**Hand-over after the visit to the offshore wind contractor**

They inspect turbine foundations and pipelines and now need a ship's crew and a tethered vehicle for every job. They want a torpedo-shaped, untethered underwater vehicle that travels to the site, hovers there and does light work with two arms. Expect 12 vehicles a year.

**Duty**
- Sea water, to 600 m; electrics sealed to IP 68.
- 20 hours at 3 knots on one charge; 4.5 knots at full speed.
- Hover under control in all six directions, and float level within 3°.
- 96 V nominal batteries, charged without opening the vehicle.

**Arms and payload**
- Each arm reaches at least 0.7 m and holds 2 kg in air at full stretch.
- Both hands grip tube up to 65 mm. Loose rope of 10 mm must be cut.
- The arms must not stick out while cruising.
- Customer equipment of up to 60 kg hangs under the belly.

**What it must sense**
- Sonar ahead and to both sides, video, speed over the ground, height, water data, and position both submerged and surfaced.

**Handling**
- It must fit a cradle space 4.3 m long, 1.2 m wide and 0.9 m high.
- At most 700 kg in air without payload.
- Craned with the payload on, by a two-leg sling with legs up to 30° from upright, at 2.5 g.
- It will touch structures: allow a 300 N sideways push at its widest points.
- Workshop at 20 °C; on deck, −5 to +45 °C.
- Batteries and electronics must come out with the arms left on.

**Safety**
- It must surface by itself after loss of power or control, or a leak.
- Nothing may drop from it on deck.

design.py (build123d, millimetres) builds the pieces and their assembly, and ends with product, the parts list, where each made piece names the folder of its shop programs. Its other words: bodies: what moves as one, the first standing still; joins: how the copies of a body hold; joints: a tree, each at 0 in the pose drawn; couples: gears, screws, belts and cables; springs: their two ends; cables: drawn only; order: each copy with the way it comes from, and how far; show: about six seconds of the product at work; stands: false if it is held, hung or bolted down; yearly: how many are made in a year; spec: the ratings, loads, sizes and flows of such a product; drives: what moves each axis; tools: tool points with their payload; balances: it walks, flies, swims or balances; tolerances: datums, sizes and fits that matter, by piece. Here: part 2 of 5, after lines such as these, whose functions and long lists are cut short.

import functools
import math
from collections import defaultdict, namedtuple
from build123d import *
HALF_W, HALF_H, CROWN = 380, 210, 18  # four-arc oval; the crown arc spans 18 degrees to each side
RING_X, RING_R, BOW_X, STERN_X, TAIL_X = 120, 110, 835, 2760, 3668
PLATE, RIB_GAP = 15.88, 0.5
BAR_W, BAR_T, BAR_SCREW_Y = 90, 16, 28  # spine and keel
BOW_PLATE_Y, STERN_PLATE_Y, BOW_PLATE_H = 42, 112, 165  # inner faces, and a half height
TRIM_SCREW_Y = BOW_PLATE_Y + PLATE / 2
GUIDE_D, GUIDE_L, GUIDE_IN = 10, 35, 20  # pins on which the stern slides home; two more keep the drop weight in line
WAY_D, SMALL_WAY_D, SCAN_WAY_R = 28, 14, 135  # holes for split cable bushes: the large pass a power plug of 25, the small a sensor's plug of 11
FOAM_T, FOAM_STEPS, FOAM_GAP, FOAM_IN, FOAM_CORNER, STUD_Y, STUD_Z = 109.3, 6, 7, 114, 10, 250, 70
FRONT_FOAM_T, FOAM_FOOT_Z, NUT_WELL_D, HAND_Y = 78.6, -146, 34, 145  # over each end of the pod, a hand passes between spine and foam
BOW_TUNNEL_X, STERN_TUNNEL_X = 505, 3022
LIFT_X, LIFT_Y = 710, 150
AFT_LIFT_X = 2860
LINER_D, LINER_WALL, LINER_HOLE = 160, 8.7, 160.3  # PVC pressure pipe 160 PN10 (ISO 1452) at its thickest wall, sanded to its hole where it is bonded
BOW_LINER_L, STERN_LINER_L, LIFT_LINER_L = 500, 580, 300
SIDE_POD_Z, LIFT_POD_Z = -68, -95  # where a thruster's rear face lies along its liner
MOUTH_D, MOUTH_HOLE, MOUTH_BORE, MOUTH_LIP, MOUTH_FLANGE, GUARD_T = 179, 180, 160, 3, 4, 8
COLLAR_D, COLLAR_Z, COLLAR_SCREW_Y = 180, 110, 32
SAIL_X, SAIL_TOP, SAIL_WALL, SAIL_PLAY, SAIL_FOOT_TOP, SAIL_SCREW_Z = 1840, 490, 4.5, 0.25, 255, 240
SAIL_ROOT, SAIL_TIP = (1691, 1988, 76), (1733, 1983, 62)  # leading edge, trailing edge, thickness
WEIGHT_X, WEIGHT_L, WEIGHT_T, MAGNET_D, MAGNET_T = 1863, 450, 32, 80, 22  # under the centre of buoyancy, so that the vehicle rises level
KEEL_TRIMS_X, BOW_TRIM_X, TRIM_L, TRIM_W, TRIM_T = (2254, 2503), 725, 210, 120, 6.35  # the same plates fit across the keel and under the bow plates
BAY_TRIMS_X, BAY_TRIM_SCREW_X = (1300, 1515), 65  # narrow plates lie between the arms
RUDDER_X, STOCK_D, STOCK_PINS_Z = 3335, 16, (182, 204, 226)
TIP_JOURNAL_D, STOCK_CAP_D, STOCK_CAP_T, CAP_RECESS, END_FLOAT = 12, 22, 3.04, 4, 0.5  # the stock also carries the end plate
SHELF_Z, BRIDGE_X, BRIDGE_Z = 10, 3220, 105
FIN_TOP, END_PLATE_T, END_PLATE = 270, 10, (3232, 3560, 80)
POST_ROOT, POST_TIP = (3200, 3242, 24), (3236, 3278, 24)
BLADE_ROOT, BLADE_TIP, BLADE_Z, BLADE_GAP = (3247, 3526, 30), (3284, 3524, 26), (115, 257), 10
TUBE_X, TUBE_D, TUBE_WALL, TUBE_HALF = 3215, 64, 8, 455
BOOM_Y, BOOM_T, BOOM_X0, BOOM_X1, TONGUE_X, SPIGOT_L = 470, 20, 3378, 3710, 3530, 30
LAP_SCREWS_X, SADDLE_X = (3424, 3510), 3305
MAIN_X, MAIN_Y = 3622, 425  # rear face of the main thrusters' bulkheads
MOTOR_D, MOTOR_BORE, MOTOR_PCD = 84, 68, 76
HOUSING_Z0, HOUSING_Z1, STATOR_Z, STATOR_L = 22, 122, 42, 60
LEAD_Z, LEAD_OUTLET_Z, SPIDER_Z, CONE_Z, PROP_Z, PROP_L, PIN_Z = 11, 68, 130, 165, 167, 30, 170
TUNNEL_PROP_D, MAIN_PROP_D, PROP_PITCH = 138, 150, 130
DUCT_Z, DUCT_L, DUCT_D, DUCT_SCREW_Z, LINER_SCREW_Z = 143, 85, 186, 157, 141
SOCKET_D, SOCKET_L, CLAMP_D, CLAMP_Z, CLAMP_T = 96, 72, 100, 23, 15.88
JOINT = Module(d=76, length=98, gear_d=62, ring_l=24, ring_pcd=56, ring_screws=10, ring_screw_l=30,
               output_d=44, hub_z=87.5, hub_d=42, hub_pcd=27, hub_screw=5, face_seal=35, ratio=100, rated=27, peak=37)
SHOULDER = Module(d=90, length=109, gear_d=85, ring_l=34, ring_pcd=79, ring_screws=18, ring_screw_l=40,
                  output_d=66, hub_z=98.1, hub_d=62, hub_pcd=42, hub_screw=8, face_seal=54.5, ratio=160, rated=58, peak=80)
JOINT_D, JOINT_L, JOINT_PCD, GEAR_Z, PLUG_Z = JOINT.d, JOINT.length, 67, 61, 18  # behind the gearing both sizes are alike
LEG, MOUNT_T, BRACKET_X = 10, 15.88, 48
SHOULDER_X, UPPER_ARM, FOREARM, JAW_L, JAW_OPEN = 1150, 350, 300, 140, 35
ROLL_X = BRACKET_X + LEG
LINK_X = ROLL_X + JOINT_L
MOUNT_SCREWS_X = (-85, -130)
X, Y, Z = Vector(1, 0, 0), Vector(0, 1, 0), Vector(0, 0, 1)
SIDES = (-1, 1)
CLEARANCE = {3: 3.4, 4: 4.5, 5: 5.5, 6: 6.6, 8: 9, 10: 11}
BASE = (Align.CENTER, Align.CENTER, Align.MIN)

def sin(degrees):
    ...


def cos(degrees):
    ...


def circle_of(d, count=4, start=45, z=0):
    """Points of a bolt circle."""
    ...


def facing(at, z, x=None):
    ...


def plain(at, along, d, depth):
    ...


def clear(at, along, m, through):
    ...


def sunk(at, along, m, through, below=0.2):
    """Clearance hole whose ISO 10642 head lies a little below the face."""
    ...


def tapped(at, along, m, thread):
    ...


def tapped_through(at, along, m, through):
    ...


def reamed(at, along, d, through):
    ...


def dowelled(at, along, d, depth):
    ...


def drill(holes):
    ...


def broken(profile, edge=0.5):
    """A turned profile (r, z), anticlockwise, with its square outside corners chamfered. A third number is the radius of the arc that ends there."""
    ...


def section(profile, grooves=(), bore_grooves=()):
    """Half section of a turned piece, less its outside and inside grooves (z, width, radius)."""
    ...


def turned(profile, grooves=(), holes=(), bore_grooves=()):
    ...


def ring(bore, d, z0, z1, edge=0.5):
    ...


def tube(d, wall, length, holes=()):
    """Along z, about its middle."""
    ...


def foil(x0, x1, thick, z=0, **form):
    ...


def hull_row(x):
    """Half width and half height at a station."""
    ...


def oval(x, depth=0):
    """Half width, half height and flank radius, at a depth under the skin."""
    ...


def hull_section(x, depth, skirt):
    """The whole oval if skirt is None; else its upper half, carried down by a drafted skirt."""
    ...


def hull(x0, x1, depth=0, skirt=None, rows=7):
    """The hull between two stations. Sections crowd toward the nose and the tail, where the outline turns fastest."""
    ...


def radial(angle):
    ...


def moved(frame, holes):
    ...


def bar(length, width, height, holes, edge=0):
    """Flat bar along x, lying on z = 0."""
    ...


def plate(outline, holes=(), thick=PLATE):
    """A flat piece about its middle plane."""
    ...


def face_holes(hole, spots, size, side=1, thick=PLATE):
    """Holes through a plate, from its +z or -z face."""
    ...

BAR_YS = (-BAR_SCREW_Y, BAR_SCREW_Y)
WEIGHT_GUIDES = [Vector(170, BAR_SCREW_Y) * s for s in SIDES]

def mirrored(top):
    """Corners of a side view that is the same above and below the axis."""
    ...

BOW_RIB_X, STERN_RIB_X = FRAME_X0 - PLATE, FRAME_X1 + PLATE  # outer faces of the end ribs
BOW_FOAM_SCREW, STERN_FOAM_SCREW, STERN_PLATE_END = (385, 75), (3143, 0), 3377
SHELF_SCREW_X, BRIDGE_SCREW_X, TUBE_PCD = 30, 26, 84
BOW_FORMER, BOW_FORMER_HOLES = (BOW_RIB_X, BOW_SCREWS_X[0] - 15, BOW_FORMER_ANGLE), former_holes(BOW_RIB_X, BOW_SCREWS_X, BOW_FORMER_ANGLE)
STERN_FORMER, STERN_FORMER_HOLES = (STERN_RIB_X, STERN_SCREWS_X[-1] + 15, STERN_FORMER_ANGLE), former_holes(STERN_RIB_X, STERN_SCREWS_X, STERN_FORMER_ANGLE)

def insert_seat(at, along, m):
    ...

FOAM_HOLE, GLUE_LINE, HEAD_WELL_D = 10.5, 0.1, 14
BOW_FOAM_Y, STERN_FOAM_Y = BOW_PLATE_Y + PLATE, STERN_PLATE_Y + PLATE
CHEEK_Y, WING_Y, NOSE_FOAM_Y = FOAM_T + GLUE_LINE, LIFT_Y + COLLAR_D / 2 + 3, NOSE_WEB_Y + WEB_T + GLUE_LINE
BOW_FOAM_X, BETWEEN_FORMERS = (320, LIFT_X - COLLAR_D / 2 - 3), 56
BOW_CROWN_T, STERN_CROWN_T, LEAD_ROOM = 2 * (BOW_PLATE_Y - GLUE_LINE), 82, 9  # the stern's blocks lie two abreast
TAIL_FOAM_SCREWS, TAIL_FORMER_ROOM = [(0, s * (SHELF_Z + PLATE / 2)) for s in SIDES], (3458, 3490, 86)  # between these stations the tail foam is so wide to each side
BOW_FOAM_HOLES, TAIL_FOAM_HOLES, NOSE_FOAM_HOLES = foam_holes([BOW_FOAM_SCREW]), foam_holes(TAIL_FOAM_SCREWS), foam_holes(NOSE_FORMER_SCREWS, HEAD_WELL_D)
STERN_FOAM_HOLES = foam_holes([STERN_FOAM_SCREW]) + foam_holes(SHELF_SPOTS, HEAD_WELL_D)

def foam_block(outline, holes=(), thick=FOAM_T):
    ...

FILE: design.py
def headroom(x, y):
    """Half height of the room for foam, at a station and a distance from the middle."""
    w, h, r = oval(x, FOAM_GAP)
    crown = r + (w - r) / sin(CROWN)
    return h - crown + math.sqrt(crown ** 2 - y ** 2) if y < crown * sin(CROWN) else math.sqrt(max(r ** 2 - (y - w + r) ** 2, 0))


def room_edge(x0, x1, y, corners=9):
    """Upper edge of that room in the side view, as far as it is 50 high."""
    stations = [x for x in range(math.ceil(x0), int(x1) + 1) if headroom(x, y) > 25]
    first, last = (x0 if stations[0] < x0 + 1 else stations[0]), (x1 if stations[-1] > x1 - 1 else stations[-1])
    return [(x, headroom(x, y)) for x in (first + (last - first) * (1 - cos(180 * k / (corners - 1))) / 2 for k in range(corners))]


def round_openings(openings):
    with BuildSketch() as sketch:
        for spot, d in openings:
            with Locations(spot):
                Circle(d / 2)
    return sketch.sketch


def stepped_foam(span, y, openings=(), holes=(), former=None):
    """A block in the side view, from y outward, whose steps follow the casing. Over a former's span it keeps between the upper and the lower one."""
    with BuildPart() as block:
        for k in range(1, FOAM_STEPS + 1):
            height = round(FOAM_T * k / FOAM_STEPS, 1)
            with BuildSketch():
                Polygon(*mirrored(room_edge(*span, y + height)), align=None)
                if former:
                    with Locations([(sum(former) / 2, s * (BETWEEN_FORMERS + HALF_H / 2)) for s in SIDES]):
                        RectangleRounded(former[1] - former[0], HALF_H, FOAM_CORNER, mode=Mode.SUBTRACT)
            extrude(amount=height)
        if openings:
            extrude(round_openings(openings), FOAM_T, mode=Mode.SUBTRACT)
        if holes:
            drill(holes)
    return block.part


BOW_FOAM_OPENINGS, BOW_CHEEK_OPENINGS = [((BOW_TUNNEL_X, 0), LINER_D + 1.2)], [((BOW_TUNNEL_X, 0), MOUTH_D + 3), (BOW_FOAM_SCREW, NUT_WELL_D)]
STERN_FOAM_OPENINGS = [((STERN_TUNNEL_X, 0), LINER_D + 1.2), ((TUBE_X, 0), 104)]
CHEEK_OPENINGS = [((STERN_TUNNEL_X, 0), MOUTH_D + 3), ((TUBE_X, 0), TUBE_D + 3), (STERN_FOAM_SCREW, NUT_WELL_D)]


def make_nose_foam():
    return stepped_foam((184, BOW_FOAM_X[0] - 2), NOSE_FOAM_Y, holes=NOSE_FOAM_HOLES, former=(286, 400))


def make_bow_foam():
    return stepped_foam(BOW_FOAM_X, BOW_FOAM_Y, BOW_FOAM_OPENINGS, BOW_FOAM_HOLES)


def make_bow_cheek_foam():
    return stepped_foam(BOW_FOAM_X, BOW_FOAM_Y + CHEEK_Y, BOW_CHEEK_OPENINGS)


def make_bow_wing_foam():
    return stepped_foam((BOW_FOAM_X[1] + 2, BOW_RIB_X - GLUE_LINE), WING_Y, former=(BOW_FORMER[1] - 3, BOW_X + 50))


def make_stern_foam():
    return stepped_foam((STERN_X + 1, STERN_PLATE_END - 0.5), STERN_FOAM_Y, STERN_FOAM_OPENINGS, STERN_FOAM_HOLES)


def make_cheek_foam():
    return stepped_foam((STERN_X + 1, RUDDER_X), STERN_FOAM_Y + CHEEK_Y, CHEEK_OPENINGS, former=(STERN_X - 50, STERN_FORMER[1] + 3))


def crown_outline(x0, x1, thick, tunnel_x, room=0):
    """Between the plates, over or under a side tunnel. Aft of the tunnel the two blocks stand apart for its thruster's lead."""
    with BuildSketch() as crown:
        Polygon((x0, GLUE_LINE), (x1, GLUE_LINE), *[(x, z - room) for x, z in room_edge(x0, x1, thick / 2)[::-1]], align=None)
        with Locations((tunnel_x, 0)):
            Circle(LINER_D / 2 + GLUE_LINE, mode=Mode.SUBTRACT)
            Rectangle(x1, WAY_D + 8, align=(Align.MIN, Align.CENTER), mode=Mode.SUBTRACT)
    return crown.sketch


BOW_CROWN = (178, BOW_FOAM_X[1], BOW_CROWN_T, BOW_TUNNEL_X, LEAD_ROOM)
STERN_CROWN = (AFT_LIFT_X + COLLAR_D / 2 + 3, BRIDGE_X - 42, 2 * STERN_CROWN_T, STERN_TUNNEL_X)


def make_bow_crown_foam():
    return foam_block(crown_outline(*BOW_CROWN), thick=BOW_CROWN_T)


def make_stern_crown_foam():
    return foam_block(crown_outline(*STERN_CROWN), thick=STERN_CROWN_T)


def tail_foam(x0):
    """Across the hull, from a station aft."""
    with BuildPart() as block:
        for k in range(1, FOAM_STEPS + 1):
            height = round(FOAM_T * k / FOAM_STEPS, 1)
            with BuildSketch():
                add(Plane.YZ.offset(x0 + height).to_local_coords(Face(hull_section(x0 + height, FOAM_GAP, None))))
                if TAIL_FORMER_ROOM[0] < x0 + height < TAIL_FORMER_ROOM[1]:
                    Rectangle(2 * TAIL_FORMER_ROOM[2], 2 * HALF_H, mode=Mode.INTERSECT)
            extrude(amount=height, dir=Z)
    return block.part


def make_tail_foam():
    with BuildPart() as block:
        add(tail_foam(STERN_PLATE_END))
        drill(TAIL_FOAM_HOLES)
    return block.part


def tail_tip_opening():
    with BuildSketch() as slot:
        SlotCenterToCenter(2 * TAIL_FOAM_SCREWS[1][1], NUT_WELL_D, rotation=90)
    return slot.sketch


def make_tail_tip_foam():
    with BuildPart() as block:
        add(tail_foam(STERN_PLATE_END + CHEEK_Y))
        extrude(tail_tip_opening(), FOAM_T, mode=Mode.SUBTRACT)
    return block.part


MAGNET_SEAT, WEIGHT_CHANNEL, WEIGHT_JACK_X = MAGNET_T - 2, 15, 70
# Ashore, two M8 jack screws push the weight off its magnet
WEIGHT_HOLES = ([plain(p + Z * WEIGHT_T, -Z, GUIDE_D + 4, WEIGHT_T + 1) for p in WEIGHT_GUIDES]
                + [tapped_through((s * WEIGHT_JACK_X, -s * BAR_SCREW_Y, 0), Z, 8, WEIGHT_T) for s in SIDES])
TRIM_HOLES = face_holes(sunk, [(0, s * TRIM_SCREW_Y) for s in SIDES], 8, -1, TRIM_T)
BAY_TRIM_HOLES = face_holes(sunk, [(s * BAY_TRIM_SCREW_X, y) for s in SIDES for y in BAR_YS], 8, -1, TRIM_T)


def make_drop_weight():
    """A bar between the arms, with a seat for the magnet and an open channel for its plug and lead; it fits either way round."""
    with BuildPart() as weight:
        Box(WEIGHT_L, BAR_W, WEIGHT_T, align=BASE)
        with BuildSketch(Plane.XY.offset(WEIGHT_T)):
            Circle(MAGNET_D / 2 + 0.5)
            Rectangle(WEIGHT_L, WEIGHT_CHANNEL)
        extrude(amount=-MAGNET_SEAT, mode=Mode.SUBTRACT)
        drill(WEIGHT_HOLES)
    return weight.part


def rounded(length, width, corner):
    with BuildSketch() as outline:
        RectangleRounded(length, width, corner)
    return outline.sketch


TRIM, BAY_TRIM = (TRIM_L, TRIM_W, 15), (TRIM_L, BAR_W, 15)


def make_trim_weight():
    return plate(rounded(*TRIM), TRIM_HOLES, TRIM_T)


def make_bay_weight():
    return plate(rounded(*BAY_TRIM), BAY_TRIM_HOLES, TRIM_T)


# ---------------------------------------------------------------- tunnels

GUARD_PCD = LINER_D - LINER_WALL
GUARD_SCREWS = circle_of(GUARD_PCD, 4, 45)


def liner_holes(length, pod_z):
    """End pilots for the mouths, the cable's outlet and the screws into the thruster's vanes."""
    return ([plain(p + Z * (s * length / 2), Z * -s, 2.3, 16) for s in SIDES for p in GUARD_SCREWS]
            + liner_outlet(pod_z) + liner_screws(pod_z))


def liner_outlet(pod_z):
    """The lead comes in through it, small plug first, and stays in the tunnel when the motor comes out."""
    return [plain((LINER_D / 2, 0, pod_z + LEAD_OUTLET_Z), -X, WAY_D, LINER_WALL + 3)]


def liner_screws(pod_z):
    return [sunk(p, Vector(-p.X, -p.Y).normalized(), 4, LINER_WALL + 1) for p in circle_of(LINER_D, 4, 0, pod_z + LINER_SCREW_Z)]


def liner(length, pod_z):
    return tube(LINER_D, LINER_WALL, length, liner_holes(length, pod_z))


def make_bow_liner():
    return liner(BOW_LINER_L, SIDE_POD_Z)


def make_stern_liner():
    return liner(STERN_LINER_L, SIDE_POD_Z)


def make_lift_liner():
    return liner(LIFT_LINER_L, LIFT_POD_Z)


def collar_outline(reach):
    with BuildSketch() as collar:
        Circle(COLLAR_D / 2)
        Rectangle(reach, 2 * COLLAR_SCREW_Y + 24, align=(Align.MIN, Align.CENTER))
        Circle(LINER_HOLE / 2, mode=Mode.SUBTRACT)
    return collar.sketch


def collar_holes(reach):
    return [tapped((reach, s * COLLAR_SCREW_Y, 0), -X, 6, 16) for s in SIDES]


BOW_COLLAR_REACH, STERN_COLLAR_REACH = BOW_RIB_X - LIFT_X, AFT_LIFT_X - STERN_RIB_X


def make_bow_collar():
    return plate(collar_outline(BOW_COLLAR_REACH), collar_holes(BOW_COLLAR_REACH))


def make_stern_collar():
    return plate(collar_outline(STERN_COLLAR_REACH), collar_holes(STERN_COLLAR_REACH))


MOUTH_AT = {"bow": facing((BOW_TUNNEL_X, BOW_LINER_L / 2, 0), Y, X), "stern": facing((STERN_TUNNEL_X, STERN_LINER_L / 2, 0), Y, X),
            "right": Pos(LIFT_X, LIFT_Y, LIFT_LINER_L / 2), "left": Pos(LIFT_X, -LIFT_Y, LIFT_LINER_L / 2), "aft": Pos(AFT_LIFT_X, 0, LIFT_LINER_L / 2)}
MOUTH = [(LINER_D / 2 - LINER_WALL, 0), (MOUTH_D / 2, 0), (MOUTH_D / 2, 150), (MOUTH_BORE / 2, 150), (MOUTH_BORE / 2, MOUTH_FLANGE), (LINER_D / 2 - LINER_WALL, MOUTH_FLANGE)]


def mouth(frame):
    """Carries a tunnel on from its liner's end, flush with the skin."""
    x = frame.position.X
    with BuildPart() as piece:
        revolve(section(MOUTH), Axis.Z)
        add(frame.inverse() * hull(x - 95, x + 95, rows=5), mode=Mode.INTERSECT)
        bore = next(f for f in piece.faces().filter_by(GeomType.CYLINDER) if abs(f.radius - MOUTH_BORE / 2) < 0.01)
        fillet([e for e in bore.edges() if e.bounding_box().min.Z > MOUTH_FLANGE + 1], MOUTH_LIP)
        drill([plain(p + Z * MOUTH_FLANGE, -Z, 3.4, MOUTH_FLANGE + 1) for p in GUARD_SCREWS])
    return piece.part


def make_bow_mouth():
    return mouth(MOUTH_AT["bow"])


def make_stern_mouth():
    return mouth(MOUTH_AT["stern"])


def make_right_lift_mouth():
    return mouth(MOUTH_AT["right"])


def make_left_lift_mouth():
    with BuildPart() as piece:
        add(mirror(make_right_lift_mouth(), Plane.XZ, mode=Mode.PRIVATE))
    return piece.part


def make_aft_lift_mouth():
    return mouth(MOUTH_AT["aft"])


GUARD_BAR, GUARD_SPOKE, GUARD_RINGS = 4, 6, (14, 33, 52)
GUARD_HOLES = [plain(p + Z * GUARD_T / 2, -Z, 3.2, GUARD_T + 1) for p in GUARD_SCREWS]


def guard_outline():
    with BuildSketch() as guard:
        Circle(MOUTH_BORE / 2 - 0.3)
        Circle(LINER_D / 2 - LINER_WALL - 2, mode=Mode.SUBTRACT)
        for r in GUARD_RINGS[::-1]:
            Circle(r + GUARD_BAR / 2)
            Circle(r - GUARD_BAR / 2, mode=Mode.SUBTRACT)
        with PolarLocations((GUARD_RINGS[0] + GUARD_PCD / 2) / 2, 4):
            Rectangle(GUARD_PCD / 2 - GUARD_RINGS[0], GUARD_SPOKE)
    return guard.sketch


def make_guard():
    return plate(guard_outline(), GUARD_HOLES, GUARD_T)


# ---------------------------------------------------------------- thruster

MOTOR_R, BORE_R, SPIGOT_R, SPIGOT, GLAND_R = MOTOR_D / 2, MOTOR_BORE / 2, MOTOR_BORE / 2 - 0.03, 10, MOTOR_BORE / 2 - 1.6
SHAFT_R, BEARING_R, BEARING_W, GLAND_W, FLANGE_T = 6, 14, 8, 2.6, 6  # 6001 bearings; glands for 2 mm cord
SEAT_R, JOURNAL_R, LEAD_WAY_R = BEARING_R + 0.005, SHAFT_R + 0.003, 22  # seats H7, journals k5
REAR_FLOAT, WEB_Z, DRIVE_T, DRIVE_FLAT = 0.8, 19, 10, 17  # circlips locate the front pair of bearings; the rear one slides in its seat
REAR_SEAT_Z, FRONT_SEAT_Z, SEAL_W = HOUSING_Z0 + SPIGOT, HOUSING_Z1 - SPIGOT, 7
MOTOR_HOUSING = broken([(BORE_R, HOUSING_Z0), (MOTOR_R, HOUSING_Z0), (MOTOR_R, HOUSING_Z1), (BORE_R, HOUSING_Z1), (BORE_R, FRONT_SEAT_Z - 4), (BORE_R - 3, FRONT_SEAT_Z - 4),
                        (BORE_R - 3, STATOR_Z + STATOR_L), (BORE_R, STATOR_Z + STATOR_L)], 0.8)
CONE_KEEPERS = [sunk(p, -Z, 3, SPIDER_Z - HOUSING_Z1) for p in circle_of(MOTOR_PCD - 1, 2, 0, SPIDER_Z)]  # they keep the oil in while the motor is off its spider
MOTOR_HOUSING_HOLES = ([tapped(p, Z * s, 4, 14) for z, s in ((HOUSING_Z0, 1), (HOUSING_Z1, -1)) for p in circle_of(MOTOR_PCD, z=z)]
                       + [tapped(h.at + Z * (HOUSING_Z1 - SPIDER_Z), -Z, 3, 10) for h in CONE_KEEPERS])
MOTOR_BULKHEAD = broken([(28, 0), (MOTOR_R, 0), (MOTOR_R, HOUSING_Z0), (SPIGOT_R, HOUSING_Z0), (SPIGOT_R, REAR_SEAT_Z), (SEAT_R, REAR_SEAT_Z), (SEAT_R, REAR_SEAT_Z - BEARING_W - REAR_FLOAT),
                         (11.5, REAR_SEAT_Z - BEARING_W - REAR_FLOAT), (11.5, WEB_Z), (28, WEB_Z)])
DRIVE_SPOTS = circle_of(42, 2, 90, WEB_Z)  # the drive lies in the oil on the bulkhead's web, which takes its heat to the sea
MOTOR_BULKHEAD_GLAND = [(HOUSING_Z0 + 4, GLAND_W, GLAND_R)]
MOTOR_BULKHEAD_HOLES = ([clear(p, Z, 4, HOUSING_Z0) for p in circle_of(MOTOR_PCD)] + [tapped(p, Z, 3, 8) for p in DRIVE_SPOTS]
                        + [plain(p, -Z, 7, 14) for p in circle_of(2 * LEAD_WAY_R, 2, 0, REAR_SEAT_Z)])  # oil and lead ways
SPOT_D, SPOT_DEPTH = 18, 1
MOTOR_PORT, MOTOR_FILLER = tapped_through((MOTOR_R - SPOT_DEPTH, 0, LEAD_Z), -X, 12, 14), tapped_through((0, MOTOR_R - SPOT_DEPTH, LEAD_Z), -Y, 6, 14)
OUTPUT_CONE = broken([(SEAT_R, FRONT_SEAT_Z - 4), (20, FRONT_SEAT_Z - 4), (20, FRONT_SEAT_Z), (SPIGOT_R, FRONT_SEAT_Z), (SPIGOT_R, HOUSING_Z1), (MOTOR_R, HOUSING_Z1), (MOTOR_R, SPIDER_Z), (32, SPIDER_Z),
                      (32, SPIDER_Z + FLANGE_T), (18, CONE_Z), (12, CONE_Z), (12, CONE_Z - 2 * SEAL_W), (8, CONE_Z - 2 * SEAL_W), (8, FRONT_SEAT_Z + 19), (11.5, FRONT_SEAT_Z + 19),
                      (11.5, FRONT_SEAT_Z + 2 * BEARING_W), (SEAT_R, FRONT_SEAT_Z + 2 * BEARING_W)])
BORE_CLIP_GROOVE, SHAFT_CLIP_GROOVE = (FRONT_SEAT_Z - 1.3, 1.3, 14.7), (FRONT_SEAT_Z + 2 * BEARING_W, 1.1, 5.75)  # DIN 472 28 x 1.2 and DIN 471 12 x 1
OUTPUT_CONE_GLAND = [(FRONT_SEAT_Z + 3.4, GLAND_W, GLAND_R)]
OUTPUT_CONE_HOLES = [clear(p, -Z, 4, SPIDER_Z - HOUSING_Z1) for p in circle_of(MOTOR_PCD, z=SPIDER_Z)] + CONE_KEEPERS
WEAR_SLEEVE_D, WEAR_SLEEVE_Z = 15, (CONE_Z - 2 * SEAL_W - 2, CONE_Z + 1)  # two lips run on it, back to back: one keeps the oil in, one the sea out
# The room between the lips, here and in the joints' hub seals, is packed with grease, free of air, as the shaft goes in: it passes the sea's pressure on, and no lip bears the depth
# A spring (1.5 N/mm, 45 free, 18.5 fitted) pushes a piston into the rolling diaphragm with 39 N on 1660 mm2: the oil is 0.24 bar over the sea, and 0.17 when 12 ml are spent
PISTON_R, PISTON_TOP, PISTON_CROWN, PISTON_L, CHAMBER_R, SPRING_SEAT_R, SPRING_Z, SPRING_D, SPRING_WIRE = 20, -11, 2.5, 11, 26, 14.5, -32, 28, 1.8
PISTON_SEAT, CHAMBER_Z, DOME_Z = PISTON_TOP - PISTON_CROWN, SPRING_Z + 2, SPRING_Z - 8
PISTON = broken([(0, PISTON_SEAT), (SPRING_SEAT_R, PISTON_SEAT), (SPRING_SEAT_R, PISTON_TOP - PISTON_L), (PISTON_R, PISTON_TOP - PISTON_L), (PISTON_R, PISTON_TOP), (0, PISTON_TOP)], 0.8)
DIAPHRAGM_SEAT = [(0, SPRING_Z), (SPRING_SEAT_R, SPRING_Z), (SPRING_SEAT_R, CHAMBER_Z), (CHAMBER_R, CHAMBER_Z), (CHAMBER_R, -1.2), (BORE_R, -1.2), (BORE_R, 0)]


def vents(end):
    """They let the sea in behind the diaphragm."""
    return [plain(p, -Z, 4.5, CHAMBER_Z - end + 1) for p in circle_of(45, 2, 90, CHAMBER_Z)]


MOTOR_DOME = broken([(0, DOME_Z), (20, DOME_Z), (33, DOME_Z + 13, 13), (33, -FLANGE_T), (MOTOR_R, -FLANGE_T), (MOTOR_R, 0), *DIAPHRAGM_SEAT[::-1]], 0.4)
DOME_END_HOLES = [tapped_through((0, 0, DOME_Z), Z, 5, SPRING_Z - DOME_Z)] + vents(DOME_Z)  # the thread is the anode's
DOME_HOLES = [clear(p, Z, 4, FLANGE_T) for p in circle_of(MOTOR_PCD, z=-FLANGE_T)]
NUT_Z, THREAD_Z = PROP_Z + PROP_L, PROP_Z + PROP_L - 8
PROP_SHAFT = broken([(0, REAR_SEAT_Z - BEARING_W), (JOURNAL_R, REAR_SEAT_Z - BEARING_W), (JOURNAL_R, REAR_SEAT_Z), (7.5, REAR_SEAT_Z), (7.5, FRONT_SEAT_Z), (JOURNAL_R, FRONT_SEAT_Z),
                     (JOURNAL_R, FRONT_SEAT_Z + 19), (SHAFT_R, FRONT_SEAT_Z + 21), (SHAFT_R, THREAD_Z), (4, THREAD_Z), (4, NUT_Z + 11), (3, NUT_Z + 12), (0, NUT_Z + 12)])
PROP_SHAFT_RELIEF = [(THREAD_Z, 3, 3.1)]
PROP_SHAFT_HOLES = [reamed((SHAFT_R, 0, PIN_Z), -X, 4, 2 * SHAFT_R)]


def make_motor_housing():
    return turned(MOTOR_HOUSING, holes=MOTOR_HOUSING_HOLES)


def ported(profile, grooves, holes, ports):
    """A turned piece with spot-faced radial ports for its cable and its oil."""
    with BuildPart() as piece:
        revolve(section(profile, grooves), Axis.Z)
        with Locations([facing(port.at, -port.along) for port in ports]):
            Cylinder(SPOT_D / 2, 2 * SPOT_DEPTH, align=BASE, mode=Mode.SUBTRACT)
        drill(holes + ports)
    return piece.part


def make_motor_bulkhead():
    return ported(MOTOR_BULKHEAD, MOTOR_BULKHEAD_GLAND, MOTOR_BULKHEAD_HOLES, [MOTOR_PORT, MOTOR_FILLER])


def make_output_cone():
    return turned(OUTPUT_CONE, OUTPUT_CONE_GLAND, OUTPUT_CONE_HOLES, [BORE_CLIP_GROOVE])


def make_motor_dome():
    return turned(MOTOR_DOME, holes=DOME_HOLES + DOME_END_HOLES)


def make_piston():
    return turned(PISTON)


def make_propeller_shaft():
    return turned(PROP_SHAFT, [*PROP_SHAFT_RELIEF, SHAFT_CLIP_GROOVE], PROP_SHAFT_HOLES)


PROP_HUB = broken([(SHAFT_R + 0.15, PROP_Z), (18, PROP_Z), (18, NUT_Z - 4), (13, NUT_Z), (4.2, NUT_Z), (4.2, THREAD_Z), (SHAFT_R + 0.15, THREAD_Z)])
BLADE_ROWS = ((13, 26, 12), (44, 44, 7), (78, 36, 3))  # radius, chord, thickness; the root bends at 6 MPa under the rated 3 N m


def propeller(d, blades, hand):
    """Its lens sections pull the same ahead and astern."""
    with BuildPart() as blade:
        for r, chord, thick in BLADE_ROWS:
            twist = hand * math.degrees(math.atan2(PROP_PITCH, 2 * math.pi * r))
            with BuildSketch(Plane((r, 0, PROP_Z + PROP_L / 2 - 1), (0, cos(twist), sin(twist)), X)):
                with BuildLine():
                    for s in SIDES:
                        ThreePointArc((-chord / 2, s * 0.5), (0, s * thick / 2), (chord / 2, s * 0.5))
                        Line((s * chord / 2, -0.5), (s * chord / 2, 0.5))
                make_face()
        loft()
        Cylinder(d / 2, 2 * NUT_Z + 20, mode=Mode.INTERSECT)
    with BuildPart() as prop:
        revolve(section(PROP_HUB), Axis.Z)
        with PolarLocations(0, blades):
            add(blade.part)
        with Locations((0, 0, PROP_Z)):
            Box(26, 4.3, 2 * (PIN_Z - PROP_Z) + 4.6, mode=Mode.SUBTRACT)
    return prop.part


def make_tunnel_propeller():
    return propeller(TUNNEL_PROP_D, 4, 1)


def make_right_propeller():
    return propeller(MAIN_PROP_D, 3, 1)


def make_left_propeller():
    return propeller(MAIN_PROP_D, 3, -1)


VANE_T, DUCT_THROAT = 9, MAIN_PROP_D / 2 + 2
DUCT_SEAT = [(82, DUCT_Z + 5), (DUCT_THROAT, DUCT_Z + 27)]
DUCT = [(87, DUCT_Z), (90.5, DUCT_Z), (DUCT_D / 2, DUCT_Z + 2.5), (DUCT_D / 2, DUCT_Z + 20), (83.5, DUCT_Z + DUCT_L - 2, 420), (82, DUCT_Z + DUCT_L), (79.5, DUCT_Z + DUCT_L), (DUCT_THROAT, NUT_Z + 3), *DUCT_SEAT[::-1]]
DUCT_HOLES = [sunk(p, Vector(-p.X, -p.Y).normalized(), 4, 15) for p in circle_of(DUCT_D, 4, 0, DUCT_SCREW_Z)]
SPIDER_D, SLEEVE_D, SLEEVE_COLLAR = 88, 6, 0.8  # the cone's screws bear on steel sleeves, not on the nylon
SPIDER_HOLES = [plain(p, -Z, SLEEVE_D + 0.3, FLANGE_T + 1) for p in circle_of(MOTOR_PCD, z=SPIDER_Z + FLANGE_T)]
SPIDER_SCREWS = [clear(h.at + Z * SLEEVE_COLLAR, -Z, 4, FLANGE_T) for h in SPIDER_HOLES]


def spider(vane, rim, screw_z, screw_r):
    """A ring on the output cone with four vanes, which are trimmed to the bore that they carry."""
    with BuildPart() as one:
        with BuildSketch(Plane.XZ):
            Polygon(*vane, align=None)
        extrude(amount=VANE_T / 2, both=True)
        chamfer([e for e in one.edges() if abs(e.center().Y) > 1 and 45 < e.center().X < 70], 2.5)
    with BuildPart() as piece:
        with PolarLocations(0, 4):
            add(one.part)
        revolve(section([(0, SPIDER_Z), *rim, (0, rim[-1][1])]), Axis.Z, mode=Mode.INTERSECT)
        revolve(section(ring(64.5, SPIDER_D, SPIDER_Z, SPIDER_Z + FLANGE_T)), Axis.Z)
        drill(SPIDER_HOLES + [plain(p, Vector(-p.X, -p.Y).normalized(), 3.2, 16) for p in circle_of(2 * screw_r, 4, 0, screw_z)])
    return piece.part


def make_tunnel_spider():
    """It passes the tightest pipe; in a wider one, shims go between vanes and bore."""
    r = LINER_D / 2 - LINER_WALL - 0.3
    return spider([(33, SPIDER_Z), (76, SPIDER_Z), (76, 152), (33, 152)], [(r, SPIDER_Z), (r, 152)], LINER_SCREW_Z, r)


def make_duct_spider():
    seat = [(r - 0.2, z) for r, z in DUCT_SEAT]
    return spider([(33, SPIDER_Z), (MOTOR_R, SPIDER_Z), (86, 150), (86, 165), (60, 165), (33, 152)], [(seat[0][0], SPIDER_Z), *seat], DUCT_SCREW_Z, 80.5)


def make_duct():
    return turned(DUCT, holes=DUCT_HOLES)


FLAT = BOOM_Y - MAIN_Y
SOCKET = broken([(0, -SOCKET_L), (43.5, -SOCKET_L), (SOCKET_D / 2, 12 - SOCKET_L), (SOCKET_D / 2, 0), *DIAPHRAGM_SEAT[::-1]], 0.4)
SOCKET_SCREWS = [(z, s * 12) for z in (-40, -10) for s in SIDES]
SOCKET_TAPS = [tapped((-FLAT, y, z), X, 6, 12) for z, y in SOCKET_SCREWS]
SOCKET_WELL_D, SOCKET_SEAT = 8, 16
SOCKET_HOLES = [clear(p, Z, 4, SOCKET_SEAT) for p in circle_of(MOTOR_PCD, z=-SOCKET_SEAT)]
SOCKET_END_HOLES = [tapped((0, 0, -SOCKET_L), Z, 5, 10)] + vents(-SOCKET_L)


def make_motor_socket():
    with BuildPart() as socket:
        revolve(section(SOCKET), Axis.Z)
        split(bisect_by=Plane.YZ.offset(-FLAT))
        with Locations(circle_of(MOTOR_PCD, z=-SOCKET_L)):
            Cylinder(SOCKET_WELL_D / 2, SOCKET_L - SOCKET_SEAT, align=BASE, mode=Mode.SUBTRACT)
        drill(SOCKET_HOLES + SOCKET_TAPS + SOCKET_END_HOLES)
    return socket.part


CLAMP_SCREW_Y = 21
CLAMP_HOLES = [tapped_through((-FLAT, s * CLAMP_SCREW_Y, 0), X, 5, 10) for s in SIDES]


def clamp_outline(bore=MOTOR_D + 0.1):
    with BuildSketch() as clamp:
        Circle(CLAMP_D / 2)
        with Locations((-FLAT, 0)):
            Rectangle(20, CLAMP_D, align=(Align.MAX, Align.CENTER), mode=Mode.SUBTRACT)
            Rectangle(20, TUBE_D - 4, align=(Align.MIN, Align.CENTER))
        Circle(bore / 2, mode=Mode.SUBTRACT)
    return clamp.sketch


def make_motor_ring():
    return plate(clamp_outline(), CLAMP_HOLES, CLAMP_T)


# ---------------------------------------------------------------- outriggers

TUBE_COLLAR_T, TUBE_INLET, TUBE_OUTLET = 20, 88, 388
TUBE_COLLAR = ring(TUBE_D + 0.4, 100, 0, TUBE_COLLAR_T)
TUBE_COLLAR_SCREWS = [clear(p, -Z, 6, TUBE_COLLAR_T) for p in circle_of(TUBE_PCD, z=TUBE_COLLAR_T)]
TUBE_COLLAR_PINS = [sunk(p, Vector(-p.X, -p.Y).normalized(), 6, 19) for p in circle_of(100, 4, 0, TUBE_COLLAR_T / 2)]
TUBE_COLLAR_Y = STERN_PLATE_Y + PLATE
TUBE_END_SCREWS = [sunk((0, t * TUBE_D / 2, s * (TUBE_HALF - SPIGOT_L / 2)), Y * -t, 8, TUBE_WALL + 1, below=0.8) for s in SIDES for t in SIDES]
TUBE_WAYS = [plain(at, Vector(*at[:2]).normalized() * -1, WAY_D, TUBE_WALL + 6) for s in SIDES for at in ((-TUBE_D / 2, 0, s * TUBE_INLET), (TUBE_D / 2, 0, s * TUBE_OUTLET))]
CROSS_TUBE_HOLES = (TUBE_END_SCREWS + TUBE_WAYS
                    + [tapped_through(p, Vector(-p.X, -p.Y).normalized(), 6, TUBE_WALL) for s in SIDES for p in circle_of(TUBE_D, 4, 0, s * (TUBE_COLLAR_Y + TUBE_COLLAR_T / 2))])


def make_tube_collar():
    return turned(TUBE_COLLAR, holes=TUBE_COLLAR_SCREWS + TUBE_COLLAR_PINS)


def make_cross_tube():
    return tube(TUBE_D, TUBE_WALL, 2 * TUBE_HALF, CROSS_TUBE_HOLES)


TONGUE_T, LAP_SCREW_Y = BOOM_Y - TUBE_HALF, 16
KNEE_T, KNEE_R, KNEE_SPIGOT_D = TONGUE_T + BOOM_T, 32, TUBE_D - 2 * TUBE_WALL - 0.5
KNEE_SADDLE_SCREWS = [sunk((SADDLE_X - TUBE_X, s * LAP_SCREW_Y, KNEE_T), -Z, 4, KNEE_T) for s in SIDES]
KNEE_LAP_TAPS = [tapped_through((x - TUBE_X, s * LAP_SCREW_Y, TONGUE_T), -Z, 8, TONGUE_T) for x in LAP_SCREWS_X for s in SIDES]
KNEE_SPIGOT_TAPS = [tapped((0, s * KNEE_SPIGOT_D / 2, -SPIGOT_L / 2), Y * -s, 8, 15) for s in SIDES]

def make_boom_knee():
    """From the cross tube's end aft; z points outboard."""
    with BuildPart() as knee:
        with BuildSketch():
            Circle(TUBE_D / 2)
            Rectangle(TONGUE_X - TUBE_X, TUBE_D, align=(Align.MIN, Align.CENTER))
        extrude(amount=KNEE_T)
        with Locations((BOOM_X0 - TUBE_X, 0, TONGUE_T)):
            Box(200, TUBE_D, BOOM_T, align=(Align.MIN, Align.CENTER, Align.MIN), mode=Mode.SUBTRACT)
        with BuildSketch(Plane.XZ) as plan:
            Polygon((-KNEE_R - 0.01, -1), (400, -1), (400, KNEE_T + 0.01), (-KNEE_R - 0.01, KNEE_T + 0.01), align=None)
            fillet(plan.vertices().group_by(Axis.X)[0].sort_by(Axis.Y)[-1], KNEE_R - 2)
        extrude(amount=TUBE_D, both=True, mode=Mode.INTERSECT)
        with Locations((0, 0, -SPIGOT_L)):
            Cylinder(KNEE_SPIGOT_D / 2, SPIGOT_L, align=BASE)
        chamfer(knee.faces().sort_by(Axis.Z)[0].edges(), 1)
        drill(KNEE_SADDLE_SCREWS + KNEE_LAP_TAPS + KNEE_SPIGOT_TAPS)
    return knee.part


BOOM_START, BOOM_EDGE = BOOM_X0 + 1, 2


def boom_screws(spots, m):
    return [sunk((x - BOOM_START, y, BOOM_T), -Z, m, BOOM_T) for x, y in spots]


BOOM_LAP_SCREWS = boom_screws([(x, s * LAP_SCREW_Y) for x in LAP_SCREWS_X for s in SIDES], 8)
BOOM_SOCKET_SCREWS = boom_screws([(MAIN_X + z, y) for z, y in SOCKET_SCREWS], 6)
BOOM_RING_SCREWS = boom_screws([(MAIN_X + CLAMP_Z + CLAMP_T / 2, s * CLAMP_SCREW_Y) for s in SIDES], 5)
BOOM_HOLES = BOOM_LAP_SCREWS + BOOM_SOCKET_SCREWS + BOOM_RING_SCREWS


def make_boom():
    return bar(BOOM_X1 - BOOM_START, TUBE_D, BOOM_T, BOOM_HOLES, BOOM_EDGE)


CABLE_D, SADDLE_H = 9, 14
SADDLE_TAPS = [tapped_through((s * LAP_SCREW_Y, 0, 0), Y, 4, SADDLE_H) for s in SIDES]


def saddle_outline():
    with BuildSketch() as saddle:
        Rectangle(2 * LAP_SCREW_Y + 14, SADDLE_H, align=(Align.CENTER, Align.MIN))
        fillet(saddle.vertices().group_by(Axis.Y)[-1], 3)
        SlotOverall(2 * CABLE_D + 0.4, CABLE_D + 0.4, rotation=90, mode=Mode.SUBTRACT)
    return saddle.sketch


def make_cable_saddle():
    return plate(saddle_outline(), SADDLE_TAPS)


# ---------------------------------------------------------------- joint module

JOINT_R, COVER_T, COVER_L, REAR_R, JOINT_STATOR_R, JOINT_STATOR_Z, JOINT_STATOR_L, STEP_Z = JOINT_D / 2, 6, 13, 29, 25, 36, 14, 51
END_TURNS, END_TURNS_R = 4, 23.3  # the windings stand out so far at each end of the iron, and keep 1 from brake and web
JOINT_PORTS = [tapped_through((JOINT_R - SPOT_DEPTH, 0, PLUG_Z), -X, 10, 9), tapped_through((0, JOINT_R - SPOT_DEPTH, PLUG_Z), -Y, 6, 9)]  # lead, oil filler
JOINT_ANODE_SEAT = tapped((0, JOINT_R - SPOT_DEPTH, 35), -Y, 4, 7.5)
SMALL_SEAT_R, SMALL_JOURNAL_R, SMALL_BEARING_W, END_PLAY = 8 + 0.005, 4 + 0.002, 5, 0.2  # two 688 bearings: H7 and k5
BEARINGS_Z = (COVER_L - SMALL_BEARING_W, GEAR_Z - 1 - SMALL_BEARING_W)  # in the cover, and in the housing's web
JOINT_COVER = broken([(0, 0), (JOINT_R, 0), (JOINT_R, COVER_T), (REAR_R - 0.03, COVER_T), (REAR_R - 0.03, COVER_L), (SMALL_SEAT_R, COVER_L), (SMALL_SEAT_R, BEARINGS_Z[0] - END_PLAY),
                      (7, BEARINGS_Z[0] - END_PLAY), (7, COVER_T), (0, COVER_T)], 0.4)
JOINT_COVER_GLAND = [(COVER_T + 2.2, GLAND_W, REAR_R - 1.6)]
DRIVER_PCD, DRIVER_T, DRIVER_FLAT, BRAKE_Z, BRAKE_END = 40, 6, 12, 21, JOINT_STATOR_Z - END_TURNS - 1
# Dowels carry the torque: two through link, cover and housing, and two through link, hub and flexspline
REAR_DOWEL_D, HUB_DOWEL_D, DOWEL_L, REAR_DOWEL_IN, HUB_DOWEL_IN = 4, 5, 20, 8, 5
DOWEL_PLAY = 0.03  # they are pressed into housing and flexspline; cover, hub and link are reamed so much over, and slide on
REAR_DOWELS = [radial(a) * (JOINT_PCD / 2) for a in (22.5, 157.5)]
COVER_SCREWS = [sunk(p, Z, 3, COVER_T) for p in circle_of(JOINT_PCD, 2, 112.5)]  # they keep the oil in while the module is off its link
JOINT_COVER_HOLES = COVER_SCREWS + [clear(p, Z, 4, COVER_T) for p in circle_of(JOINT_PCD)] + [reamed(p, Z, REAR_DOWEL_D + DOWEL_PLAY, COVER_T) for p in REAR_DOWELS]
WAVE_Z, WAVE_L = GEAR_Z + 3, 8
JOINT_SHAFT = broken([(0, BEARINGS_Z[0]), (SMALL_JOURNAL_R, BEARINGS_Z[0]), (SMALL_JOURNAL_R, COVER_L), (5, COVER_L), (5, BEARINGS_Z[1]), (SMALL_JOURNAL_R, BEARINGS_Z[1]), (SMALL_JOURNAL_R, GEAR_Z),
                      (3.99, WAVE_Z - 1), (3.99, WAVE_Z + WAVE_L), (0, WAVE_Z + WAVE_L)], 0.3)
FACE_CORD, FACE_GLAND_W, FACE_GLAND_DEPTH = 1.5, 2, 1.15  # an O-ring on each face of the hub and sealing screws keep the steel flexspline dry


def ring_spots(size, z):
    return circle_of(size.ring_pcd, size.ring_screws, 0, z)


def housing_profile(size):
    r, front, stator_end = size.d / 2, size.length - 2, JOINT_STATOR_Z + JOINT_STATOR_L
    step = [(JOINT_R, STEP_Z - (r - JOINT_R)), (r, STEP_Z)] if r > JOINT_R else []
    return broken([(REAR_R, COVER_T), (JOINT_R, COVER_T), *step, (r, front), (size.gear_d / 2, front), (size.gear_d / 2, GEAR_Z), (7, GEAR_Z), (7, GEAR_Z - 1), (SMALL_SEAT_R, GEAR_Z - 1),
                   (SMALL_SEAT_R, BEARINGS_Z[1]), (JOINT_STATOR_R - 1, BEARINGS_Z[1]), (JOINT_STATOR_R - 1, stator_end), (JOINT_STATOR_R, stator_end), (JOINT_STATOR_R, BRAKE_END), (REAR_R, BRAKE_END)])


def housing_holes(size):
    return ([tapped(p, Z, 4, 14) for p in circle_of(JOINT_PCD, z=COVER_T)] + [tapped(p, -Z, 3, 8) for p in ring_spots(size, GEAR_Z)]
            + [tapped(h.at + Z * COVER_T, Z, 3, 8) for h in COVER_SCREWS] + [dowelled(p + Z * COVER_T, Z, REAR_DOWEL_D, REAR_DOWEL_IN + 1) for p in REAR_DOWELS]
            + [plain(p, -Z, 5, GEAR_Z - BEARINGS_Z[1] + 1) for p in circle_of(28, 2, 90, GEAR_Z)])  # oil ways through the web


def make_joint_housing():
    return ported(housing_profile(JOINT), (), housing_holes(JOINT), [*JOINT_PORTS, JOINT_ANODE_SEAT])


def make_shoulder_housing():
    return ported(housing_profile(SHOULDER), (), housing_holes(SHOULDER), [*JOINT_PORTS, JOINT_ANODE_SEAT])


def make_joint_cover():
    return turned(JOINT_COVER, JOINT_COVER_GLAND, JOINT_COVER_HOLES)


def hub_profile(size):
    return broken([(0, size.hub_z - 2), (5.98, size.hub_z - 2), (5.98, size.hub_z), (size.hub_d / 2, size.hub_z), (size.hub_d / 2, size.length), (0, size.length)])


def hub_dowel_spots(size, z):
    return circle_of(size.hub_pcd, 2, 0, z)


def hub_keeper(size):
    return [sunk((0, 0, size.length), -Z, 4, size.length - size.hub_z + 2)]


def hub_holes(size):
    thick = size.length - size.hub_z
    return ([clear(p, -Z, size.hub_screw, thick) for p in circle_of(size.hub_pcd, z=size.length)] + hub_keeper(size)
            + [reamed(p, -Z, HUB_DOWEL_D + DOWEL_PLAY, thick) for p in hub_dowel_spots(size, size.length)])


def hub_gland(size):
    """Inner and outer radius of the groove in each of the hub's faces."""
    return [(size.face_seal + FACE_CORD + s * FACE_GLAND_W) / 2 for s in SIDES]


def hub(size):
    with BuildPart() as piece:
        revolve(section(hub_profile(size)), Axis.Z)
        with BuildSketch(Plane.XY.offset(size.hub_z), Plane.XY.offset(size.length - FACE_GLAND_DEPTH)):
            Circle(hub_gland(size)[1])
            Circle(hub_gland(size)[0], mode=Mode.SUBTRACT)
        extrude(amount=FACE_GLAND_DEPTH, mode=Mode.SUBTRACT)
        drill(hub_holes(size))
    return piece.part


def make_joint_hub():
    return hub(JOINT)


def make_shoulder_hub():
    return hub(SHOULDER)


def make_joint_shaft():
    return turned(JOINT_SHAFT)


def rear_screws(frame, thick):
    """Holes through the piece that a module stands on."""
    return moved(frame, [sunk(p, Z, 4, thick) for p in circle_of(JOINT_PCD, z=-thick)])


def hub_screws(frame, thick=LEG, hole=sunk, size=JOINT):
    """Holes through the piece that a module turns."""
    return moved(frame, [hole(p, -Z, size.hub_screw, thick) for p in circle_of(size.hub_pcd, z=size.length + thick)])


def rear_dowels(frame, thick):
    return moved(frame, [reamed(p, -Z, REAR_DOWEL_D + DOWEL_PLAY, thick) for p in REAR_DOWELS])


def hub_dowels(frame, size=JOINT):
    """Blind, so that no water follows them."""
    return moved(frame, [dowelled(p, Z, HUB_DOWEL_D + DOWEL_PLAY, 6) for p in hub_dowel_spots(size, size.length)])


# ---------------------------------------------------------------- arms: x along the link, y along its pitch axis

def pitch_module(x=0):
    return facing((x, -JOINT_L / 2, 0), Y, -X)


def roll_module(x):
    return facing((x, 0, 0), X, Y)


INSIDE, OUTSIDE = JOINT_L / 2, JOINT_L / 2 + LEG
POST_H, POST_END, LINK_H, FLANGE_Y, LINK_WEB = 31, 35, 22, -25, 5
CRANK_X, CRANK_T, FINGER_Y, SHEAR_GAP = 48, 22, 12, 0.2
BRACKET_HUB_SCREWS, BRACKET_REAR_SCREWS = hub_screws(pitch_module()), rear_screws(roll_module(ROLL_X), LEG)
LINK_HUB_SCREWS, SHOULDER_HUB_SCREWS = hub_screws(roll_module(-JOINT_L)), hub_screws(pitch_module(), size=SHOULDER)
BRACKET_HUB_HOLES, BRACKET_REAR_HOLES = BRACKET_HUB_SCREWS + hub_dowels(pitch_module()), BRACKET_REAR_SCREWS + rear_dowels(roll_module(ROLL_X), LEG)
UPPER_L, FORE_L = UPPER_ARM - LINK_X, FOREARM - LINK_X


def side_plane(y):
    """Sketches in the side view, whose normal is -y."""
    return Plane.XZ.offset(-y)


def cut_away(x0, x1, y0, y1):
    with Locations((x0, y0, 0)):
        Box(x1 - x0, y1 - y0, 200, align=(Align.MIN, Align.MIN, Align.CENTER), mode=Mode.SUBTRACT)


def bracket(inside, boss, post, hub_holes):
    """An angle: its leg lies on a pitch module's hub, and its post carries the next roll module."""
    with BuildPart() as piece:
        with BuildSketch(side_plane(inside + LEG)):
            Circle(boss)
            with Locations(((BRACKET_X + ROLL_X) / 2 - 2, 0)):
                Rectangle(LEG + 4, 2 * post)
            lean = math.degrees(math.atan2(post - boss, BRACKET_X))
            Polygon(*mirrored([(-boss * sin(lean), boss * cos(lean)), (BRACKET_X - 4, post)]), align=None)
        extrude(amount=inside + LEG + POST_END)
        cut_away(-50, BRACKET_X, -50, inside)
        drill(hub_holes + BRACKET_REAR_HOLES)
    return piece.part


JOINT_BRACKET = (INSIDE, LINK_H + 1, POST_H, BRACKET_HUB_HOLES)
SHOULDER_BRACKET = (SHOULDER.length - INSIDE, 33, 35, SHOULDER_HUB_SCREWS + hub_dowels(pitch_module(), SHOULDER))


def make_joint_bracket():
    return bracket(*JOINT_BRACKET)


def make_shoulder_bracket():
    return bracket(*SHOULDER_BRACKET)


def finger(x, side):
    """Side view of a jaw from its pivot at x, above (1) or below (-1) the bite."""
    with BuildSketch() as jaw:
        Polygon(*[(x + u, side * v) for u, v in ((0, 0.2), (JAW_L, 0.2), (JAW_L, 9), (CRANK_X + CRANK_T, 30), (0, LINK_H if side < 0 else JOINT_R))][::side], align=None)
        with Locations((x + JAW_L - 20, -side * 25)):
            Circle(28.5, mode=Mode.SUBTRACT)  # a notch 27 wide, whose outer edge draws in a tube of 65
    return jaw.sketch


def link_outline(length, jaw):
    lean = math.degrees(math.atan2(JOINT_R - LINK_H, length - LEG))
    with BuildSketch() as link:
        Polygon(*mirrored([(0, LINK_H), (LEG, LINK_H), (length - JOINT_R * sin(lean), JOINT_R * cos(lean))]), align=None)
        with Locations((length, 0)):
            Circle(JOINT_R)
        if jaw:
            add(finger(length, 1))
            fillet(link.vertices().sort_by_distance((length + JOINT_R, 0, 0))[0], 9.6)
    return link.sketch


def link_pocket(length):
    with BuildSketch() as pocket:
        Polygon(*mirrored([(LEG, LINK_H - LINK_WEB), (length - CRANK_X, LINK_H - LINK_WEB + (JOINT_R - LINK_H) * (length - CRANK_X - LEG) / (length - LEG)), (length - CRANK_X + 1, 50), (length + CRANK_X, 50)]), align=None)
        fillet(pocket.vertices().group_by(Axis.X)[0], 9.6)
    return pocket.sketch


def link_holes(length):
    return LINK_HUB_SCREWS + hub_dowels(roll_module(-JOINT_L)) + rear_screws(pitch_module(length), LEG) + rear_dowels(pitch_module(length), LEG)


def link(length, jaw=False):
    """A channel from a roll module's hub to the next pitch module."""
    with BuildPart() as piece:
        extrude(side_plane(LINK_H) * link_outline(length, jaw), LINK_H + OUTSIDE, dir=-Y)
        cut_away(LEG, length + CRANK_X, FLANGE_Y, 50)
        extrude(side_plane(FLANGE_Y) * link_pocket(length), INSIDE + FLANGE_Y, dir=-Y, mode=Mode.SUBTRACT)
        if jaw:
            cut_away(length + CRANK_X, length + 2 * JAW_L, FINGER_Y, 50)
            cut_away(length + CRANK_X + CRANK_T, length + 2 * JAW_L, -OUTSIDE - 1, SHEAR_GAP - FINGER_Y)
        drill(link_holes(length))
    return piece.part


def make_upper_arm():
    return link(UPPER_L)


def make_forearm():
    return link(FORE_L, jaw=True)


CUTTER_X, CUTTER_L, CUTTER_Z, CUTTER_T, CUTTER_BEVEL = 90, 36, (-19, 12), 3.04, 30
CUTTER_EDGE_L = 16  # only in the jaw's throat does the blade stand over the bite: a bar of up to 80 in the grip's notch clears it
CUTTER_SCREWS = [(CUTTER_X + s * 10, -10) for s in SIDES]
JAW_TAPS = [tapped((x, -FINGER_Y, z), Y, 4, 10) for x, z in CUTTER_SCREWS]
JAW_ANODE_SEAT = tapped_through((36, OUTSIDE, -13), -Y, 4, LEG)


def make_jaw():
    with BuildPart() as jaw:
        with BuildSketch(side_plane(OUTSIDE)) as side:
            Circle(LINK_H)
            add(finger(0, -1))
            fillet(side.vertices().sort_by_distance((LINK_H, 0, 0))[0], 9.6)
        extrude(amount=OUTSIDE + FINGER_Y)
        cut_away(-50, CRANK_X, -50, INSIDE)
        cut_away(CRANK_X + CRANK_T, 2 * JAW_L, FINGER_Y, OUTSIDE + 1)
        drill([*BRACKET_HUB_HOLES, *JAW_TAPS, JAW_ANODE_SEAT])
    return jaw.part


def cutter_outline():
    with BuildSketch() as blade:
        with Locations((CUTTER_X - CUTTER_L / 2, CUTTER_Z[0])):
            Rectangle(CUTTER_L, -2 - CUTTER_Z[0], align=Align.MIN)
            Rectangle(CUTTER_EDGE_L, CUTTER_Z[1] - CUTTER_Z[0], align=Align.MIN)
        fillet(blade.vertices().sort_by_distance((CUTTER_X, 0, 0))[0], 3)
        with Locations(CUTTER_SCREWS):
            Circle(CLEARANCE[4] / 2, mode=Mode.SUBTRACT)
    return blade.sketch


def make_cutter_blade():
    with BuildPart() as blade:
        extrude(cutter_outline(), CUTTER_T)
        with BuildSketch(Plane.YZ):
            Polygon((CUTTER_Z[1], 0), (CUTTER_Z[1], 10 * sin(CUTTER_BEVEL)), (CUTTER_Z[1] - 10 * cos(CUTTER_BEVEL), 10 * sin(CUTTER_BEVEL)), align=None)
        extrude(amount=JAW_L, mode=Mode.SUBTRACT)
    return blade.part


MOUNT_REAR_SCREWS = rear_screws(Pos(0, 0, MOUNT_T / 2), MOUNT_T)
MOUNT_KEEL_SCREWS = face_holes(clear, [(-x, 0) for x in MOUNT_SCREWS_X], 8, 1, MOUNT_T)
MOUNT_HOLES = MOUNT_REAR_SCREWS + MOUNT_KEEL_SCREWS + rear_dowels(Pos(0, 0, MOUNT_T / 2), MOUNT_T)


def shoulder_mount_outline():
    with BuildSketch() as mount:
        Circle(JOINT_R)
        Polygon(*mirrored([(0, JOINT_R - 1), (12 - MOUNT_SCREWS_X[-1], 14)]), align=None)
    return mount.sketch


def make_shoulder_mount():
    return plate(shoulder_mount_outline(), MOUNT_HOLES, MOUNT_T)


# ---------------------------------------------------------------- fins

SHELF, BRIDGE = (2 * (STERN_PLATE_END - RUDDER_X), 2 * STERN_PLATE_Y), (80, 2 * STERN_PLATE_Y)
RUDDER_Z, STOCK_FLANGE = SHELF_Z + PLATE, 10
STOCK_TOP = FIN_TOP + END_PLATE_T - CAP_RECESS + END_FLOAT
POST_Z = BRIDGE_Z + PLATE / 2
POST_FOOT_SCREWS, POST_TOP_SCREWS = (3212, 3229), (3248, 3265)
SHELF_SCREWS = rear_screws(Pos(0, 0, PLATE / 2), PLATE)
BRIDGE_SCREWS = face_holes(sunk, [(x - BRIDGE_X, 0) for x in POST_FOOT_SCREWS], 6, -1)


def edge_taps(half):
    return [tapped((s * half, t * STERN_PLATE_Y, 0), Y * -t, 6, 16) for s in SIDES for t in SIDES]


def oblong(length, width):
    with BuildSketch() as outline:
        Rectangle(length, width)
        with Locations((0, -75), (0, 75)):
            RectangleRounded(length - 44, 26, 10, mode=Mode.SUBTRACT)
    return outline.sketch


SHELF_HOLES = SHELF_SCREWS + rear_dowels(Pos(0, 0, PLATE / 2), PLATE) + edge_taps(SHELF_SCREW_X) + [tapped((-SHELF[0] / 2, 0, 0), X, 6, 14)]  # the last holds the tail foam


def make_servo_shelf():
    return plate(oblong(*SHELF), SHELF_HOLES)


def make_fin_bridge():
    return plate(oblong(*BRIDGE), BRIDGE_SCREWS + edge_taps(BRIDGE_SCREW_X))


STOCK = broken([(0, JOINT_L), (JOINT.hub_d / 2, JOINT_L), (JOINT.hub_d / 2, JOINT_L + STOCK_FLANGE), (STOCK_D / 2, JOINT_L + STOCK_FLANGE), (STOCK_D / 2, FIN_TOP - END_FLOAT - RUDDER_Z),
                (TIP_JOURNAL_D / 2, FIN_TOP - END_FLOAT - RUDDER_Z), (TIP_JOURNAL_D / 2, STOCK_TOP - RUDDER_Z), (0, STOCK_TOP - RUDDER_Z)])
STOCK_SCREWS = hub_screws(Location(), STOCK_FLANGE, clear)
STOCK_HOLES = STOCK_SCREWS + hub_dowels(Location()) + [plain((0, STOCK_D / 2, z - RUDDER_Z), -Y, 5, STOCK_D + 1) for z in STOCK_PINS_Z] + [tapped((0, 0, STOCK_TOP - RUDDER_Z), -Z, 4, 9)]
STOCK_CAP_SCREW = face_holes(sunk, [(0, 0)], 4, 1, STOCK_CAP_T)


def make_rudder_stock():
    return turned(STOCK, holes=STOCK_HOLES)


def stock_cap_outline():
    with BuildSketch() as cap:
        Circle(STOCK_CAP_D / 2)
    return cap.sketch


def make_stock_cap():
    return plate(stock_cap_outline(), STOCK_CAP_SCREW, STOCK_CAP_T)


POST_SEATS = [insert_seat((x, 0, POST_Z), Z, 6) for x in POST_FOOT_SCREWS] + [insert_seat((x, 0, FIN_TOP), -Z, 6) for x in POST_TOP_SCREWS]


def make_fin_post():
    with BuildPart() as post:
        loft([foil(*POST_ROOT, POST_Z, nose=0.3, tail=0.36), foil(*POST_TIP, FIN_TOP, nose=0.3, tail=0.36)], ruled=True)
        drill(POST_SEATS)
    return post.part


END_PLATE_SCREWS = face_holes(sunk, [(x, 0) for x in POST_TOP_SCREWS], 6, 1, END_PLATE_T)

END_PLATE_BEARING = [plain((RUDDER_X, 0, END_PLATE_T / 2), -Z, TIP_JOURNAL_D + 1, END_PLATE_T + 1)]


def make_end_plate():
    with BuildPart() as piece:
        add(plate(foil(*END_PLATE), END_PLATE_SCREWS + END_PLATE_BEARING, END_PLATE_T))
        with Locations((RUDDER_X, 0, END_PLATE_T / 2 - CAP_RECESS)):
            Cylinder(STOCK_CAP_D / 2 + 1, CAP_RECESS, align=BASE, mode=Mode.SUBTRACT)
    return piece.part


def make_rudder_blade():
    x0, x1 = BLADE_ROOT[0] - 5, BLADE_ROOT[1] + 5
    over = lambda x: (x, hull_row(x)[1] + BLADE_GAP)
    with BuildPart() as blade:
        loft([foil(*BLADE_ROOT, BLADE_Z[0]), foil(*BLADE_TIP, BLADE_Z[1])], ruled=True)
        with BuildSketch(Plane.XZ):
            with BuildLine():
                ThreePointArc(over(x0), over((x0 + x1) / 2), over(x1))
                Polyline(over(x1), (x1, 0), (x0, 0), over(x0))
            make_face()
        extrude(amount=BLADE_ROOT[2], both=True, mode=Mode.SUBTRACT)
        drill([plain((RUDDER_X, 0, BLADE_Z[0]), Z, STOCK_D + 0.4, FIN_TOP - BLADE_Z[0])] + [plain((RUDDER_X, -20, z), Y, 4.9, 40) for z in STOCK_PINS_Z])
    return blade.part


# ---------------------------------------------------------------- deck fittings

def sail_row(z, inset=0):
    f = (z - HALF_H) / (SAIL_TOP - HALF_H)
    x0, x1, thick = (a + (b - a) * f for a, b in zip(SAIL_ROOT, SAIL_TIP))
    return x0 + inset, x1 - 2.5 * inset, thick - 2 * inset


def sail_section(at_z, inset=0, z=None):
    return foil(*sail_row(at_z, inset), at_z if z is None else z, tail=0.08)
